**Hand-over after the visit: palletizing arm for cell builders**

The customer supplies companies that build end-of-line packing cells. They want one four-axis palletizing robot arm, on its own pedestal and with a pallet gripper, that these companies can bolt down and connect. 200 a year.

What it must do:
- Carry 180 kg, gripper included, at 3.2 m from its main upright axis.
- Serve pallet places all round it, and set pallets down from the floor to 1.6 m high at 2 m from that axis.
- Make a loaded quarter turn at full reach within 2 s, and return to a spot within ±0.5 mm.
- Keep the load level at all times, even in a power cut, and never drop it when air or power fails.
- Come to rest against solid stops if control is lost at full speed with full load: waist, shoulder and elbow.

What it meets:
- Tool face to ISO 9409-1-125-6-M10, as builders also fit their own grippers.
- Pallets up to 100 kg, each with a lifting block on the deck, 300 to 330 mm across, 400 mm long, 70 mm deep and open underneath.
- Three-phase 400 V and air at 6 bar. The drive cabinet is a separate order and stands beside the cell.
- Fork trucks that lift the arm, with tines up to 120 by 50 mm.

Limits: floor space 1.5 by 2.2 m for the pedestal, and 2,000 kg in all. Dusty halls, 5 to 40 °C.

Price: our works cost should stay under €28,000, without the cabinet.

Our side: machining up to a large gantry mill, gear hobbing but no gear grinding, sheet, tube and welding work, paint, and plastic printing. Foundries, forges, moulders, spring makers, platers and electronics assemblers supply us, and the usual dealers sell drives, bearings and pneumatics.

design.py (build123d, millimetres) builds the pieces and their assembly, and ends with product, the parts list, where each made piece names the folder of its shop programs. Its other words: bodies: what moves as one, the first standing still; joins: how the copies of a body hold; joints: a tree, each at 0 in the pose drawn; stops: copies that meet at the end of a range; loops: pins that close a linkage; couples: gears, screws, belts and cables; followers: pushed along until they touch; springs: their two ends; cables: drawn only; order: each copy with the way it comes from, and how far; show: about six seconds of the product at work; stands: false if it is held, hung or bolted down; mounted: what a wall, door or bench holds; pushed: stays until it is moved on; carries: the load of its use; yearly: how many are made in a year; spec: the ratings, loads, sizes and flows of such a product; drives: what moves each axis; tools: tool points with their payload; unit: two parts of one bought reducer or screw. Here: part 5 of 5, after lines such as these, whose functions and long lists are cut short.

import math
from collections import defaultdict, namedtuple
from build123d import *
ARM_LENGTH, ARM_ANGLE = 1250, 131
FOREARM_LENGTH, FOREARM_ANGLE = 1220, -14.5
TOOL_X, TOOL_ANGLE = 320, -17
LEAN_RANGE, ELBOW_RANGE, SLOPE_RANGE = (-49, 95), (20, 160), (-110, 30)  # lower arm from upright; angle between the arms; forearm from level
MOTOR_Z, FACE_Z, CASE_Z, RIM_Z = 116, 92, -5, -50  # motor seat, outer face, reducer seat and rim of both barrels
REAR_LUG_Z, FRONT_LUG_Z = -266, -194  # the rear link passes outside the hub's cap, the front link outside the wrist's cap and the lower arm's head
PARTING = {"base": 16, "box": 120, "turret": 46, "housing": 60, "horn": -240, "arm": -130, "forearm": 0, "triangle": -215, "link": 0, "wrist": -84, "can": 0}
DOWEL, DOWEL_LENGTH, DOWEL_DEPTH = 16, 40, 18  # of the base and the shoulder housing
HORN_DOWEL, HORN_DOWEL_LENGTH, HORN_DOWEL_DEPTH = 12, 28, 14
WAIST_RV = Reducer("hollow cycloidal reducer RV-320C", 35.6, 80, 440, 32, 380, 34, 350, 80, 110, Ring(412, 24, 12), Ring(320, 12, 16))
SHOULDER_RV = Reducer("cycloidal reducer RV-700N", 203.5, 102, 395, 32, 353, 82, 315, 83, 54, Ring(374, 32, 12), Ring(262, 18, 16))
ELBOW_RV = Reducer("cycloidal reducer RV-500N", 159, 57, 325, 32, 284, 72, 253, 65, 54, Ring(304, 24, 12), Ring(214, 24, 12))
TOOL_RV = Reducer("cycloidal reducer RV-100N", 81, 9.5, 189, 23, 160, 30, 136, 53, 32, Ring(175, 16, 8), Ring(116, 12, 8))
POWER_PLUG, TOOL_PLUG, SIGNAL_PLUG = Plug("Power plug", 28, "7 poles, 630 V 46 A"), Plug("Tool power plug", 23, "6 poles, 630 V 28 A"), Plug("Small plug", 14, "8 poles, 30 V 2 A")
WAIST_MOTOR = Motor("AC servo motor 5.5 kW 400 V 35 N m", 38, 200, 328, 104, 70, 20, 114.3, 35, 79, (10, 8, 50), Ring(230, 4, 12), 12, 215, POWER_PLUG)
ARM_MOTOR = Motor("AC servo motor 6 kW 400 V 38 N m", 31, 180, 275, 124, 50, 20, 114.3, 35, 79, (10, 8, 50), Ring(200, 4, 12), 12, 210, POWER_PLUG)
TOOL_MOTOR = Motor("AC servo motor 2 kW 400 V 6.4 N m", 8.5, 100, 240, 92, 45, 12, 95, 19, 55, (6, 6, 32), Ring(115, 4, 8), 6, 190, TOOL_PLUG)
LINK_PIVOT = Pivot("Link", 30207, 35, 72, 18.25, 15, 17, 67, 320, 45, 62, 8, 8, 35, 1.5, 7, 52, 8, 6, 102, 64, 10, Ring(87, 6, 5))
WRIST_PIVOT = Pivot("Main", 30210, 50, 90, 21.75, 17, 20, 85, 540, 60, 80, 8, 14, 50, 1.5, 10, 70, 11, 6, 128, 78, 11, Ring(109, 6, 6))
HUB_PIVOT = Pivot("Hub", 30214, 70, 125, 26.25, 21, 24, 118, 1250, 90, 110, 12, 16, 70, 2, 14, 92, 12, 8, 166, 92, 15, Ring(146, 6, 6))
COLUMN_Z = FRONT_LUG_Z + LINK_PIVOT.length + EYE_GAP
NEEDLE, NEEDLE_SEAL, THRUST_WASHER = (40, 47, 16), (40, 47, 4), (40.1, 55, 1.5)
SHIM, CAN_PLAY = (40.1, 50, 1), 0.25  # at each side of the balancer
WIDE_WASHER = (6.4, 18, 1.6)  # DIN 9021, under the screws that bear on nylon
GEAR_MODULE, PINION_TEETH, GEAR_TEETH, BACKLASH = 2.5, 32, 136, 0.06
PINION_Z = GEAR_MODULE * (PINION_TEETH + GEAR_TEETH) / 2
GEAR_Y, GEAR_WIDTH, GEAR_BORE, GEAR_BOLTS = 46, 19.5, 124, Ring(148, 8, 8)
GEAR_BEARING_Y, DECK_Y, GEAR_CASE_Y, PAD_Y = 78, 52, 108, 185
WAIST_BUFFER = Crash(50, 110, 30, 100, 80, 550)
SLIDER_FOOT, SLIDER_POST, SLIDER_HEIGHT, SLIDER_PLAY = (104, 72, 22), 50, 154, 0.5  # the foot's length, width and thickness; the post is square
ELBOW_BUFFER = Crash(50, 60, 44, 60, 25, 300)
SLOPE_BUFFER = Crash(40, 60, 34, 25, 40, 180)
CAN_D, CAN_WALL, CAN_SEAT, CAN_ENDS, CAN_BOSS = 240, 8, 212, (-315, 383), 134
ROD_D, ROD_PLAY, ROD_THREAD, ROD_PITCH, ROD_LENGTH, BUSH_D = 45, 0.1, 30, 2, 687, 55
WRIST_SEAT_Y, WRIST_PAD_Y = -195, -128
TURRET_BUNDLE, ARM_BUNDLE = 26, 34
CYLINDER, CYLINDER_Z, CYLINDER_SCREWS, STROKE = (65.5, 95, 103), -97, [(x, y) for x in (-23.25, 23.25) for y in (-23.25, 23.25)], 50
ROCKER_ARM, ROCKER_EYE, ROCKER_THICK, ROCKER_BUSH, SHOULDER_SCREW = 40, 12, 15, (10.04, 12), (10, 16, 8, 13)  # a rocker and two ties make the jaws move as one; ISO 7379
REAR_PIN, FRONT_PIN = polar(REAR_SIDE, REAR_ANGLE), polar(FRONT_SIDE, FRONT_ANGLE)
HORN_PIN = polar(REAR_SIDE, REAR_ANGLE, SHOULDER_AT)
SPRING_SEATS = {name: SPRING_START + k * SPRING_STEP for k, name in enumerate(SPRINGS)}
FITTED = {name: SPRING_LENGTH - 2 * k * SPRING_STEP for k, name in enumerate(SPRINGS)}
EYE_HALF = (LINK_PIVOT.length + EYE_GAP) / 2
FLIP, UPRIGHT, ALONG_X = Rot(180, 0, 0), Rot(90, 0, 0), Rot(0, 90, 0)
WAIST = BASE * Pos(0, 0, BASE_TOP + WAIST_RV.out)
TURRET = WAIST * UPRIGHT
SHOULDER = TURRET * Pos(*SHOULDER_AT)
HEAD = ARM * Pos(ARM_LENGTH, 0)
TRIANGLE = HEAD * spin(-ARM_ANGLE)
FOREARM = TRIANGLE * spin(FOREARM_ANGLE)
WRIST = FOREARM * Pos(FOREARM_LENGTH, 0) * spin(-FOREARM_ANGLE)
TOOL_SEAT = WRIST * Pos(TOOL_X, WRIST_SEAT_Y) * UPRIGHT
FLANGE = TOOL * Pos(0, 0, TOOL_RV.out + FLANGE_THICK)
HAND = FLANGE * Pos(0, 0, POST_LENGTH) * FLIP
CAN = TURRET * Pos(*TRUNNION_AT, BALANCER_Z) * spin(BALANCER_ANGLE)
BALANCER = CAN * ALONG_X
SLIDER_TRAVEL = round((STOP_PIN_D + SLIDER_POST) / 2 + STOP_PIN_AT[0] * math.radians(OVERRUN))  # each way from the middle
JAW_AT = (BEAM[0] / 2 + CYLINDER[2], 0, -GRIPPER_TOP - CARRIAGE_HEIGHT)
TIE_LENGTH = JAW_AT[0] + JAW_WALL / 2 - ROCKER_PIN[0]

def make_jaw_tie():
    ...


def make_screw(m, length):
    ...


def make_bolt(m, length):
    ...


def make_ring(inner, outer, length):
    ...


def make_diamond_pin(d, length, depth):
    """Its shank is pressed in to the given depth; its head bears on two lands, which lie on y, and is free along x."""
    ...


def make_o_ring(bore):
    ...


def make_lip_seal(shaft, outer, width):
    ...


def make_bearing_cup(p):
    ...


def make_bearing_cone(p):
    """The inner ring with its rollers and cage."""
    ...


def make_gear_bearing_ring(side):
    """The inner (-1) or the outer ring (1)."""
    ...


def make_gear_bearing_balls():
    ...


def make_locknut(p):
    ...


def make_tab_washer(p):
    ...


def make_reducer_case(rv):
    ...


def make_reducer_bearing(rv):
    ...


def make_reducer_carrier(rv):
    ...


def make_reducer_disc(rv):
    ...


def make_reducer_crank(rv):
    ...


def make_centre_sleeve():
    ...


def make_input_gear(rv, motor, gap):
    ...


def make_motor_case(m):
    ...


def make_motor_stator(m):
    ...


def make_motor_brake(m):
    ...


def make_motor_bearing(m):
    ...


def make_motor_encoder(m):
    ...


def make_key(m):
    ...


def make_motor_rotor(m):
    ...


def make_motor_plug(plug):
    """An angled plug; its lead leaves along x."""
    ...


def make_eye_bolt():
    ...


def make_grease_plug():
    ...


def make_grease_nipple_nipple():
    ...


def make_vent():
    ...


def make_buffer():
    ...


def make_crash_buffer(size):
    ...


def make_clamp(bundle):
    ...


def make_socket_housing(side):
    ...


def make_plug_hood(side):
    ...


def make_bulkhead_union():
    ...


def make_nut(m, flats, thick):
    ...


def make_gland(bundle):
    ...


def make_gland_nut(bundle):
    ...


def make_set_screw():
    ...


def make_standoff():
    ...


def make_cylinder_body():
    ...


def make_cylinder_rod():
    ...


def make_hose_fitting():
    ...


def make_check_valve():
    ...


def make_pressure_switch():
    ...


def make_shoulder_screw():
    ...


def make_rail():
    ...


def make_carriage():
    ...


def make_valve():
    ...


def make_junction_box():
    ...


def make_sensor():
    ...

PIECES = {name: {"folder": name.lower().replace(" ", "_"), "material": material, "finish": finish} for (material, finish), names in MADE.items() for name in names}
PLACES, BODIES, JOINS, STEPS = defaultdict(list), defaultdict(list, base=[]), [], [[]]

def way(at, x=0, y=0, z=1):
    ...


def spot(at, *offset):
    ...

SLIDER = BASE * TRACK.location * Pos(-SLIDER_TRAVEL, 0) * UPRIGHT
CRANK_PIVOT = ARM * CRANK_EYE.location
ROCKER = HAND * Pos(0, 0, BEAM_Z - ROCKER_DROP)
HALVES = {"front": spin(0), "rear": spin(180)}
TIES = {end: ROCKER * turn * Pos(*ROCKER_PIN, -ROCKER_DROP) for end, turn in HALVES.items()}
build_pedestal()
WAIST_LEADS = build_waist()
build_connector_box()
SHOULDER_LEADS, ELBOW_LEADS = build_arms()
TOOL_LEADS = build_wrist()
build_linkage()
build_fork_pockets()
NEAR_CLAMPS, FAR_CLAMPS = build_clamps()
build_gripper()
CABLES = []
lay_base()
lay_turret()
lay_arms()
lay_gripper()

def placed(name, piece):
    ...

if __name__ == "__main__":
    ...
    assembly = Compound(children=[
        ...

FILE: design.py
        *placed("Jaw tie", make_jaw_tie()),  # Jaw tie
        *placed("Lip seal 80x100", make_lip_seal(80, 100, 10)),  # Lip seal 80x100
        *placed("Gear bearing outer ring", make_gear_bearing_ring(1)),  # Gear bearing outer ring
        *placed("Gear bearing balls", make_gear_bearing_balls()),  # Gear bearing balls
        *placed("Gear bearing inner ring", make_gear_bearing_ring(-1)),  # Gear bearing inner ring
        *placed("Waist reducer case", make_reducer_case(WAIST_RV)),  # Waist reducer case
        *placed("Waist reducer carrier", make_reducer_carrier(WAIST_RV)),  # Waist reducer carrier
        *placed("Waist reducer bearing", make_reducer_bearing(WAIST_RV)),  # Waist reducer bearing
        *placed("Waist reducer disc", make_reducer_disc(WAIST_RV)),  # Waist reducer disc
        *placed("Waist reducer crank", make_reducer_crank(WAIST_RV)),  # Waist reducer crank
        *placed("Waist reducer input", make_centre_sleeve()),  # Waist reducer input
        *placed("Grease plug", make_grease_plug()),  # Grease plug
        *placed("Grease nipple", make_grease_nipple_nipple()),  # Grease nipple
        *placed("Waist motor case", make_motor_case(WAIST_MOTOR)),  # Waist motor case
        *placed("Waist motor stator", make_motor_stator(WAIST_MOTOR)),  # Waist motor stator
        *placed("Waist motor rotor", make_motor_rotor(WAIST_MOTOR)),  # Waist motor rotor
        *placed("Waist motor brake", make_motor_brake(WAIST_MOTOR)),  # Waist motor brake
        *placed("Waist motor encoder", make_motor_encoder(WAIST_MOTOR)),  # Waist motor encoder
        *placed("Waist motor bearing", make_motor_bearing(WAIST_MOTOR)),  # Waist motor bearing
        *placed("Key 10", make_key(ARM_MOTOR)),  # Key 10
        *placed("Power plug", make_motor_plug(POWER_PLUG)),  # Power plug
        *placed("Tool power plug", make_motor_plug(TOOL_PLUG)),  # Tool power plug
        *placed("Small plug", make_motor_plug(SIGNAL_PLUG)),  # Small plug
        *placed("Gland M40", make_gland(TURRET_BUNDLE)),  # Gland M40
        *placed("Gland nut M40", make_gland_nut(TURRET_BUNDLE)),  # Gland nut M40
        *placed("Gland M50", make_gland(ARM_BUNDLE)),  # Gland M50
        *placed("Gland nut M50", make_gland_nut(ARM_BUNDLE)),  # Gland nut M50
        *placed("Standoff", make_standoff()),  # Standoff
        *placed("Socket housing", make_socket_housing(1)),  # Socket housing
        *placed("Signal socket housing", make_socket_housing(-1)),  # Signal socket housing
        *placed("Bulkhead union", make_bulkhead_union()),  # Bulkhead union
        *placed("Union nut", make_nut(16, 20, 5)),  # Union nut
        *placed("Earth lug", make_ring(6.4, 14, 2)),  # Earth lug
        *placed("Nut M6", make_nut(6, 10, 5.2)),  # Nut M6
        *placed("Plug hood", make_plug_hood(1)),  # Plug hood
        *placed("Signal plug hood", make_plug_hood(-1)),  # Signal plug hood
        *placed("Shoulder reducer case", make_reducer_case(SHOULDER_RV)),  # Shoulder reducer case
        *placed("Shoulder reducer carrier", make_reducer_carrier(SHOULDER_RV)),  # Shoulder reducer carrier
        *placed("Shoulder reducer bearing", make_reducer_bearing(SHOULDER_RV)),  # Shoulder reducer bearing
        *placed("Shoulder reducer disc", make_reducer_disc(SHOULDER_RV)),  # Shoulder reducer disc
        *placed("Shoulder reducer crank", make_reducer_crank(SHOULDER_RV)),  # Shoulder reducer crank
        *placed("Buffer", make_buffer()),  # Buffer
        *placed("Waist buffer", make_crash_buffer(WAIST_BUFFER)),  # Waist buffer
        *placed("Elbow buffer", make_crash_buffer(ELBOW_BUFFER)),  # Elbow buffer
        *placed("Slope buffer", make_crash_buffer(SLOPE_BUFFER)),  # Slope buffer
        *placed("Needle bearing", make_ring(NEEDLE[0] + 0.03, *NEEDLE[1:])),  # Needle bearing
        *placed("Lip seal 40x47", make_lip_seal(*NEEDLE_SEAL)),  # Lip seal 40x47
        *placed("Thrust washer", make_ring(*THRUST_WASHER)),  # Thrust washer
        *placed("Trunnion shim", make_ring(*SHIM)),  # Trunnion shim
        *placed("Rod wiper", make_lip_seal(ROD_D, BUSH_D, 7)),  # Rod wiper
        *placed("Rod nut", make_nut(ROD_THREAD, 46, 16)),  # Rod nut
        *placed("Set screw", make_set_screw()),  # Set screw
        *placed("Vent", make_vent()),  # Vent
        *placed("Lip seal 60x80", make_lip_seal(60, 80, 8)),  # Lip seal 60x80
        *placed("Main bearing cup", make_bearing_cup(WRIST_PIVOT)),  # Main bearing cup
        *placed("Main bearing cone", make_bearing_cone(WRIST_PIVOT)),  # Main bearing cone
        *placed("Main tab washer", make_tab_washer(WRIST_PIVOT)),  # Main tab washer
        *placed("Main locknut", make_locknut(WRIST_PIVOT)),  # Main locknut
        *placed("Elbow reducer case", make_reducer_case(ELBOW_RV)),  # Elbow reducer case
        *placed("Elbow reducer carrier", make_reducer_carrier(ELBOW_RV)),  # Elbow reducer carrier
        *placed("Elbow reducer bearing", make_reducer_bearing(ELBOW_RV)),  # Elbow reducer bearing
        *placed("Elbow reducer disc", make_reducer_disc(ELBOW_RV)),  # Elbow reducer disc
        *placed("Elbow reducer crank", make_reducer_crank(ELBOW_RV)),  # Elbow reducer crank
        *placed("Arm motor case", make_motor_case(ARM_MOTOR)),  # Arm motor case
        *placed("Arm motor stator", make_motor_stator(ARM_MOTOR)),  # Arm motor stator
        *placed("Arm motor rotor", make_motor_rotor(ARM_MOTOR)),  # Arm motor rotor
        *placed("Arm motor brake", make_motor_brake(ARM_MOTOR)),  # Arm motor brake
        *placed("Arm motor encoder", make_motor_encoder(ARM_MOTOR)),  # Arm motor encoder
        *placed("Arm motor bearing", make_motor_bearing(ARM_MOTOR)),  # Arm motor bearing
        *placed("Shoulder reducer input", make_input_gear(SHOULDER_RV, ARM_MOTOR, MOTOR_Z - CASE_Z)),  # Shoulder reducer input
        *placed("Eye bolt", make_eye_bolt()),  # Eye bolt

        *placed("Elbow reducer input", make_input_gear(ELBOW_RV, ARM_MOTOR, MOTOR_Z - CASE_Z)),  # Elbow reducer input
        *placed("Tool reducer case", make_reducer_case(TOOL_RV)),  # Tool reducer case
        *placed("Tool reducer carrier", make_reducer_carrier(TOOL_RV)),  # Tool reducer carrier
        *placed("Tool reducer bearing", make_reducer_bearing(TOOL_RV)),  # Tool reducer bearing
        *placed("Tool reducer disc", make_reducer_disc(TOOL_RV)),  # Tool reducer disc
        *placed("Tool reducer crank", make_reducer_crank(TOOL_RV)),  # Tool reducer crank
        *placed("Tool motor case", make_motor_case(TOOL_MOTOR)),  # Tool motor case
        *placed("Tool motor stator", make_motor_stator(TOOL_MOTOR)),  # Tool motor stator
        *placed("Tool motor rotor", make_motor_rotor(TOOL_MOTOR)),  # Tool motor rotor
        *placed("Tool motor brake", make_motor_brake(TOOL_MOTOR)),  # Tool motor brake
        *placed("Tool motor encoder", make_motor_encoder(TOOL_MOTOR)),  # Tool motor encoder
        *placed("Tool motor bearing", make_motor_bearing(TOOL_MOTOR)),  # Tool motor bearing
        *placed("Key 6", make_key(TOOL_MOTOR)),  # Key 6
        *placed("Tool reducer input", make_input_gear(TOOL_RV, TOOL_MOTOR, WRIST_PAD_Y - WRIST_SEAT_Y)),  # Tool reducer input
        *placed("Lip seal 90x110", make_lip_seal(90, 110, 12)),  # Lip seal 90x110
        *placed("Lip seal 45x62", make_lip_seal(45, 62, 8)),  # Lip seal 45x62
        *placed("Link bearing cup", make_bearing_cup(LINK_PIVOT)),  # Link bearing cup
        *placed("Link bearing cone", make_bearing_cone(LINK_PIVOT)),  # Link bearing cone
        *placed("Link tab washer", make_tab_washer(LINK_PIVOT)),  # Link tab washer
        *placed("Link locknut", make_locknut(LINK_PIVOT)),  # Link locknut
        *placed("Hub bearing cup", make_bearing_cup(HUB_PIVOT)),  # Hub bearing cup
        *placed("Hub bearing cone", make_bearing_cone(HUB_PIVOT)),  # Hub bearing cone
        *placed("Hub tab washer", make_tab_washer(HUB_PIVOT)),  # Hub tab washer
        *placed("Hub locknut", make_locknut(HUB_PIVOT)),  # Hub locknut
        *placed("Harness clamp 26", make_clamp(TURRET_BUNDLE)),  # Harness clamp 26
        *placed("Harness clamp 34", make_clamp(ARM_BUNDLE)),  # Harness clamp 34
        *placed("Rail", make_rail()),  # Rail
        *placed("Carriage", make_carriage()),  # Carriage
        *placed("Cylinder body", make_cylinder_body()),  # Cylinder body
        *placed("Cylinder rod", make_cylinder_rod()),  # Cylinder rod
        *placed("Hose fitting", make_hose_fitting()),  # Hose fitting
        *placed("Check valve", make_check_valve()),  # Check valve
        *placed("Pressure switch", make_pressure_switch()),  # Pressure switch
        *placed("Shoulder screw", make_shoulder_screw()),  # Shoulder screw
        *placed("Pivot bush", make_ring(*ROCKER_BUSH, ROCKER_THICK)),  # Pivot bush
        *placed("Proximity switch", make_sensor()),  # Proximity switch
        *placed("Pallet sensor", make_sensor()),  # Pallet sensor
        *placed("Valve", make_valve()),  # Valve
        *placed("Junction box", make_junction_box()),  # Junction box
        *placed("Dowel 12x28", make_ring(0, HORN_DOWEL, HORN_DOWEL_LENGTH)),  # Dowel 12x28
        *placed("Dowel 16x40", make_ring(0, DOWEL, DOWEL_LENGTH)),  # Dowel 16x40
        *placed("Diamond pin 12x28", make_diamond_pin(HORN_DOWEL, HORN_DOWEL_LENGTH, HORN_DOWEL_DEPTH)),  # Diamond pin 12x28
        *placed("Diamond pin 16x40", make_diamond_pin(DOWEL, DOWEL_LENGTH, DOWEL_DEPTH)),  # Diamond pin 16x40
        *placed("O ring 377", make_o_ring(377)),  # O ring 377
        *placed("Screw M8x30", make_screw(8, 30)),  # Screw M8x30
        *placed("Screw M12x55", make_screw(12, 55)),  # Screw M12x55
        *placed("Screw M16x70", make_screw(16, 70)),  # Screw M16x70
        *placed("O ring 80", make_o_ring(80)),  # O ring 80
        *placed("Screw M6x20", make_screw(6, 20)),  # Screw M6x20
        *placed("Wide washer M6", make_ring(*WIDE_WASHER)),  # Wide washer M6
        *placed("Washer M20", make_ring(21, 37, 3)),  # Washer M20
        *placed("Bolt M20x55", make_bolt(20, 55)),  # Bolt M20x55
        *placed("Bolt M20x60", make_bolt(20, 60)),  # Bolt M20x60
        *placed("O ring 111", make_o_ring(111)),  # O ring 111
        *placed("Screw M12x50", make_screw(12, 50)),  # Screw M12x50
        *placed("Screw M12x40", make_screw(12, 40)),  # Screw M12x40
        *placed("Screw M8x20", make_screw(8, 20)),  # Screw M8x20
        *placed("Screw M3x6", make_screw(3, 6)),  # Screw M3x6
        *placed("Screw M4x10", make_screw(4, 10)),  # Screw M4x10
        *placed("Screw M4x12", make_screw(4, 12)),  # Screw M4x12
        *placed("Screw M6x16", make_screw(6, 16)),  # Screw M6x16
        *placed("Screw M5x16", make_screw(5, 16)),  # Screw M5x16
        *placed("O ring 350", make_o_ring(350)),  # O ring 350
        *placed("Screw M8x35", make_screw(8, 35)),  # Screw M8x35
        *placed("Screw M12x30", make_screw(12, 30)),  # Screw M12x30
        *placed("Screw M8x25", make_screw(8, 25)),  # Screw M8x25
        *placed("Screw M16x50", make_screw(16, 50)),  # Screw M16x50
        *placed("Screw M16x60", make_screw(16, 60)),  # Screw M16x60
        *placed("O ring 90", make_o_ring(90)),  # O ring 90
        *placed("O ring 281", make_o_ring(281)),  # O ring 281
        *placed("Screw M8x12", make_screw(8, 12)),  # Screw M8x12
        *placed("O ring 157", make_o_ring(157)),  # O ring 157
        *placed("O ring 92", make_o_ring(92)),  # O ring 92
        *placed("Screw M6x25", make_screw(6, 25)),  # Screw M6x25
        *placed("O ring 72", make_o_ring(72)),  # O ring 72
        *placed("O ring 125", make_o_ring(125)),  # O ring 125
        *placed("Dowel 10x24", make_ring(0, 10, 24)),  # Dowel 10x24
        *placed("Screw M10x30", make_screw(10, 30)),  # Screw M10x30
        *placed("Screw M5x20", make_screw(5, 20)),  # Screw M5x20
        *placed("Screw M6x110", make_screw(6, 110)),  # Screw M6x110
        *placed("Screw M12x35", make_screw(12, 35)),  # Screw M12x35
        *placed("Screw M4x20", make_screw(4, 20)),  # Screw M4x20
        *placed("Screw M3x25", make_screw(3, 25)),  # Screw M3x25
        *placed("Screw M4x6", make_screw(4, 6)),  # Screw M4x6
        *placed("Screw M4x25", make_screw(4, 25)),  # Screw M4x25
        *placed("Screw M6x12", make_screw(6, 12)),  # Screw M6x12
        *placed("Screw M10x35", make_screw(10, 35)),  # Screw M10x35
        *placed("Screw M12x80", make_screw(12, 80)),  # Screw M12x80
        *placed("Screw M12x150", make_screw(12, 150)),  # Screw M12x150
        *placed("Screw M20x60", make_screw(20, 60)),  # Screw M20x60
    ])


def hinge(name, on, moves, at, axis=(0, 0, 1), **more):
    return {"name": name, "type": "hinge", "on": on, "moves": moves, "at": spot(at), "axis": way(at, *axis), **more}


def loop(a, b, at):
    return {"between": [a, b], "at": spot(at), "axis": way(at)}


LEAN, BETWEEN_ARMS = 90 - ARM_ANGLE, FOREARM_ANGLE + 180 - ARM_ANGLE
ROTORS = {"shoulder": ("turret", SHOULDER * Pos(0, 0, MOTOR_Z), SHOULDER_RV), "elbow": ("forearm", FOREARM * Pos(0, 0, MOTOR_Z), ELBOW_RV), "tool": ("wrist", TOOL_SEAT * Pos(0, 0, WRIST_SEAT_Y - WRIST_PAD_Y) * FLIP, TOOL_RV)}

product = {
    "name": "Four-axis palletizing robot",
    "yearly": 200,
    "pieces": PIECES,
    "bodies": dict(BODIES),
    # The welds are MAG fillet and butt welds. Seals, dowels, bushes and the centre gear's bearing press by their own oversize, and are drawn at nominal size
    "joins": JOINS,
    # The controller sets the four ranges, and also keeps the forearm's slope within the wrist pivot's range, so that the front parallelogram never lies flat.
    # One degree beyond it the switch on the wrist opens the stop circuit; at the upper end, one degree later, the forearm meets the buffer on the triangle.
    # The other pivots and the balancer, which go only as far as the linkage takes them, have no range of their own
    "joints": [
        hinge("waist", "base", "turret", WAIST, range=[-180, 180]),
        hinge("shoulder", "turret", "lower arm", SHOULDER, (0, 0, -1), range=[a - LEAN for a in LEAN_RANGE], after={"elbow": 38}),
        hinge("elbow", "lower arm", "forearm", HEAD, range=[a - BETWEEN_ARMS for a in ELBOW_RANGE], after={"shoulder": 81}),
        hinge("wrist pivot", "forearm", "wrist", WRIST * Pos(0, 0, -90), range=[FOREARM_ANGLE - a for a in SLOPE_RANGE[::-1]], after={"shoulder": 81}),
        hinge("tool", "wrist", "tool", TOOL_SEAT * FLIP, range=[-360 - TOOL_ANGLE, 360 - TOOL_ANGLE]),
        hinge("triangle hub", "lower arm", "triangle", HEAD * Pos(0, 0, PARTING["triangle"])),
        hinge("rear link pivot", "turret", "rear link", TURRET * Pos(*HORN_PIN, REAR_LUG_Z - EYE_HALF)),
        hinge("front link pivot", "triangle", "front link", TRIANGLE * Pos(*FRONT_PIN, FRONT_LUG_Z + EYE_HALF)),
        hinge("trunnion", "turret", "can", CAN),
        {"name": "balancer stroke", "type": "slide", "on": "can", "moves": "rod", "at": spot(BALANCER, 0, 0, CAN_ENDS[1]), "axis": way(BALANCER)},
        hinge("centre gear", "turret", "centre gear", WAIST * Pos(0, 0, GEAR_Y)),
        hinge("waist rotor", "turret", "waist rotor", WAIST * Pos(0, -PINION_Z, PAD_Y)),
        *(hinge(f"{axis} rotor", body, f"{axis} rotor", at) for axis, (body, at, _) in ROTORS.items()),
        {"name": "stop slider", "type": "slide", "on": "base", "moves": "stop slider", "at": spot(SLIDER, 0, SLIDER_FOOT[2] / 2, 0), "axis": way(SLIDER, 1, 0, 0), "range": [0, 2 * SLIDER_TRAVEL]},
        *({"name": f"{end} jaw", "type": "slide", "on": "tool", "moves": f"{end} jaw", "at": spot(HAND * turn, JAW_AT[0], 0, CYLINDER_Z), "axis": way(HAND * turn, 1, 0, 0), "range": [0, STROKE]} for end, turn in HALVES.items()),
        hinge("rocker", "tool", "rocker", ROCKER * Pos(0, 0, ROCKER_THICK / 2)),
        *(hinge(f"{end} tie", "rocker", f"{end} tie", at * Pos(0, 0, ROCKER_THICK / 2)) for end, at in TIES.items()),
    ],
    "stops": [{"joint": "stop slider", "at": 2 * SLIDER_TRAVEL * k, "between": ["Stop slider-1", f"Waist buffer-{k + 1}"]} for k in (0, 1)],
    "followers": [{"joint": "stop slider", "between": ["Stop slider-1", "Stop pin-1"], "pushed": True}],
    "loops": [
        loop("rear link", "triangle", TRIANGLE * Pos(*REAR_PIN, REAR_LUG_Z - EYE_HALF)),
        loop("front link", "wrist", WRIST * Pos(*FRONT_PIN, COLUMN_Z - EYE_HALF)),
        loop("rod", "lower arm", CRANK_PIVOT * Pos(0, 0, 40)),
        *(loop(f"{end} tie", f"{end} jaw", at * Pos(TIE_LENGTH, 0, ROCKER_THICK / 2)) for end, at in TIES.items()),
    ],
    "couples": [
        {"follows": "centre gear", "drive": "waist", "ratio": -WAIST_RV.ratio, "between": ["Waist reducer input-1", "Waist reducer carrier-1"], "unit": True},
        {"follows": "waist rotor", "drive": "centre gear", "ratio": -GEAR_TEETH / PINION_TEETH, "between": ["Waist pinion-1", "Centre gear-1"]},
        *({"follows": f"{axis} rotor", "drive": axis, "ratio": rv.ratio * (1 if axis == "tool" else -1), "between": [f"{axis.title()} reducer input-1", f"{axis.title()} reducer carrier-1"], "unit": True}
          for axis, (_, _, rv) in ROTORS.items()),
    ],
    "springs": [{"copy": f"{name} spring-1", "from": ["rod", spot(BALANCER, 0, 0, seat)], "to": ["can", spot(BALANCER, 0, 0, seat + FITTED[name])]} for name, seat in SPRING_SEATS.items()],
    # Each rating is the lesser of the reducer's, and the motor's times the ratio at 80 % efficiency. The gripper's are those of each cylinder at 6 bar, closing and opening; the rocker couples the two.
    # With 180 kg the shoulder holds 4900 N m at most beyond the balancer's pull, which is 30 N m at its motor at that efficiency; the elbow, whose wrist the links keep level, 3000.
    "drives": [
        {"joint": "waist", "by": ["Waist motor stator-1", "Waist motor rotor-1"], "rated": 3100, "peak": 7800, "speed": 120, "brake": True},
        {"joint": "shoulder", "by": ["Arm motor stator-1", "Arm motor rotor-1"], "rated": 6150, "peak": 15400, "speed": 100, "brake": True},
        {"joint": "elbow", "by": ["Arm motor stator-2", "Arm motor rotor-2"], "rated": 4800, "peak": 12000, "speed": 110, "brake": True},
        {"joint": "tool", "by": ["Tool motor stator-1", "Tool motor rotor-1"], "rated": 410, "peak": 1230, "speed": 280, "brake": True},
        *({"joint": f"{end} jaw", "by": [f"Cylinder body-{k}", f"Cylinder rod-{k}"], "rated": 1050, "peak": 1170, "speed": 200} for k, end in enumerate(HALVES, 1)),
    ],
    "tools": [{"on": "Tool flange-1", "at": spot(FLANGE), "payload_kg": 180}],  # the gripper counts toward it
    # Supply rails, all from the cabinet, whose two-channel stop circuit cuts the drives and lets the brakes fall:
    #   400 V three-phase from four servo drives (waist 14 A, peak 35; shoulder and elbow 16 A, peak 40; tool 5 A, peak 15), by the power floor cable and the first heavy connector;
    #   24 V 5 A from the drives' four brake outputs, in the same cables; 5 V 1 A from the drives' four encoder inputs, by the signal floor cable and the second connector;
    #   24 V 1 A from the I/O board, for the valve (two outputs), the two pallet sensors, the two jaw switches and the pressure switch (five inputs);
    #   24 V from the stop circuit, for the switch on the wrist; 3.6 V 0.2 mA from the battery board, for the encoders' turn counters; air at 6 bar.
    # The turret bundle holds the power, brake and encoder leads of waist and shoulder; the arm bundle those of elbow and tool, two air hoses, one of them spare, the wrist switch's lead and the gripper's signal cable.
    # Without current the valve stays as it was; without air the check valves keep the jaws shut, and the pressure switch halts the robot.
    "cables": CABLES,
    "order": STEPS[0],
    "show": [
        {"move": {"shoulder": 62, "elbow": 36, "tool": 17, "front jaw": STROKE}, "seconds": 1.2},
        {"move": {"shoulder": 72, "elbow": 30}, "seconds": 0.5},
        {"move": {"front jaw": 0}, "seconds": 0.4},
        {"move": {"shoulder": 45, "elbow": 55}, "seconds": 0.8},
        {"move": {"waist": 100, "tool": -73, "shoulder": 78, "elbow": 72}, "seconds": 1.4},
        {"move": {"front jaw": STROKE}, "seconds": 0.4},
        {"move": {"waist": 0, "shoulder": 0, "elbow": 0, "tool": 0, "front jaw": 0}, "seconds": 1.6},
    ],
    "carries": [{"on": ["Tool flange-1"], "newtons": 1770}],
    "stands": False,
    "mounted": ["Floor plate-1", "Floor plate-2"],
    "spec": {"grams": 1_715_000, "mates": [["Tool flange-1", "PCD 125"]]},  # estimated: robot 1150 kg, pedestal 505, gripper and fork pockets 60
}
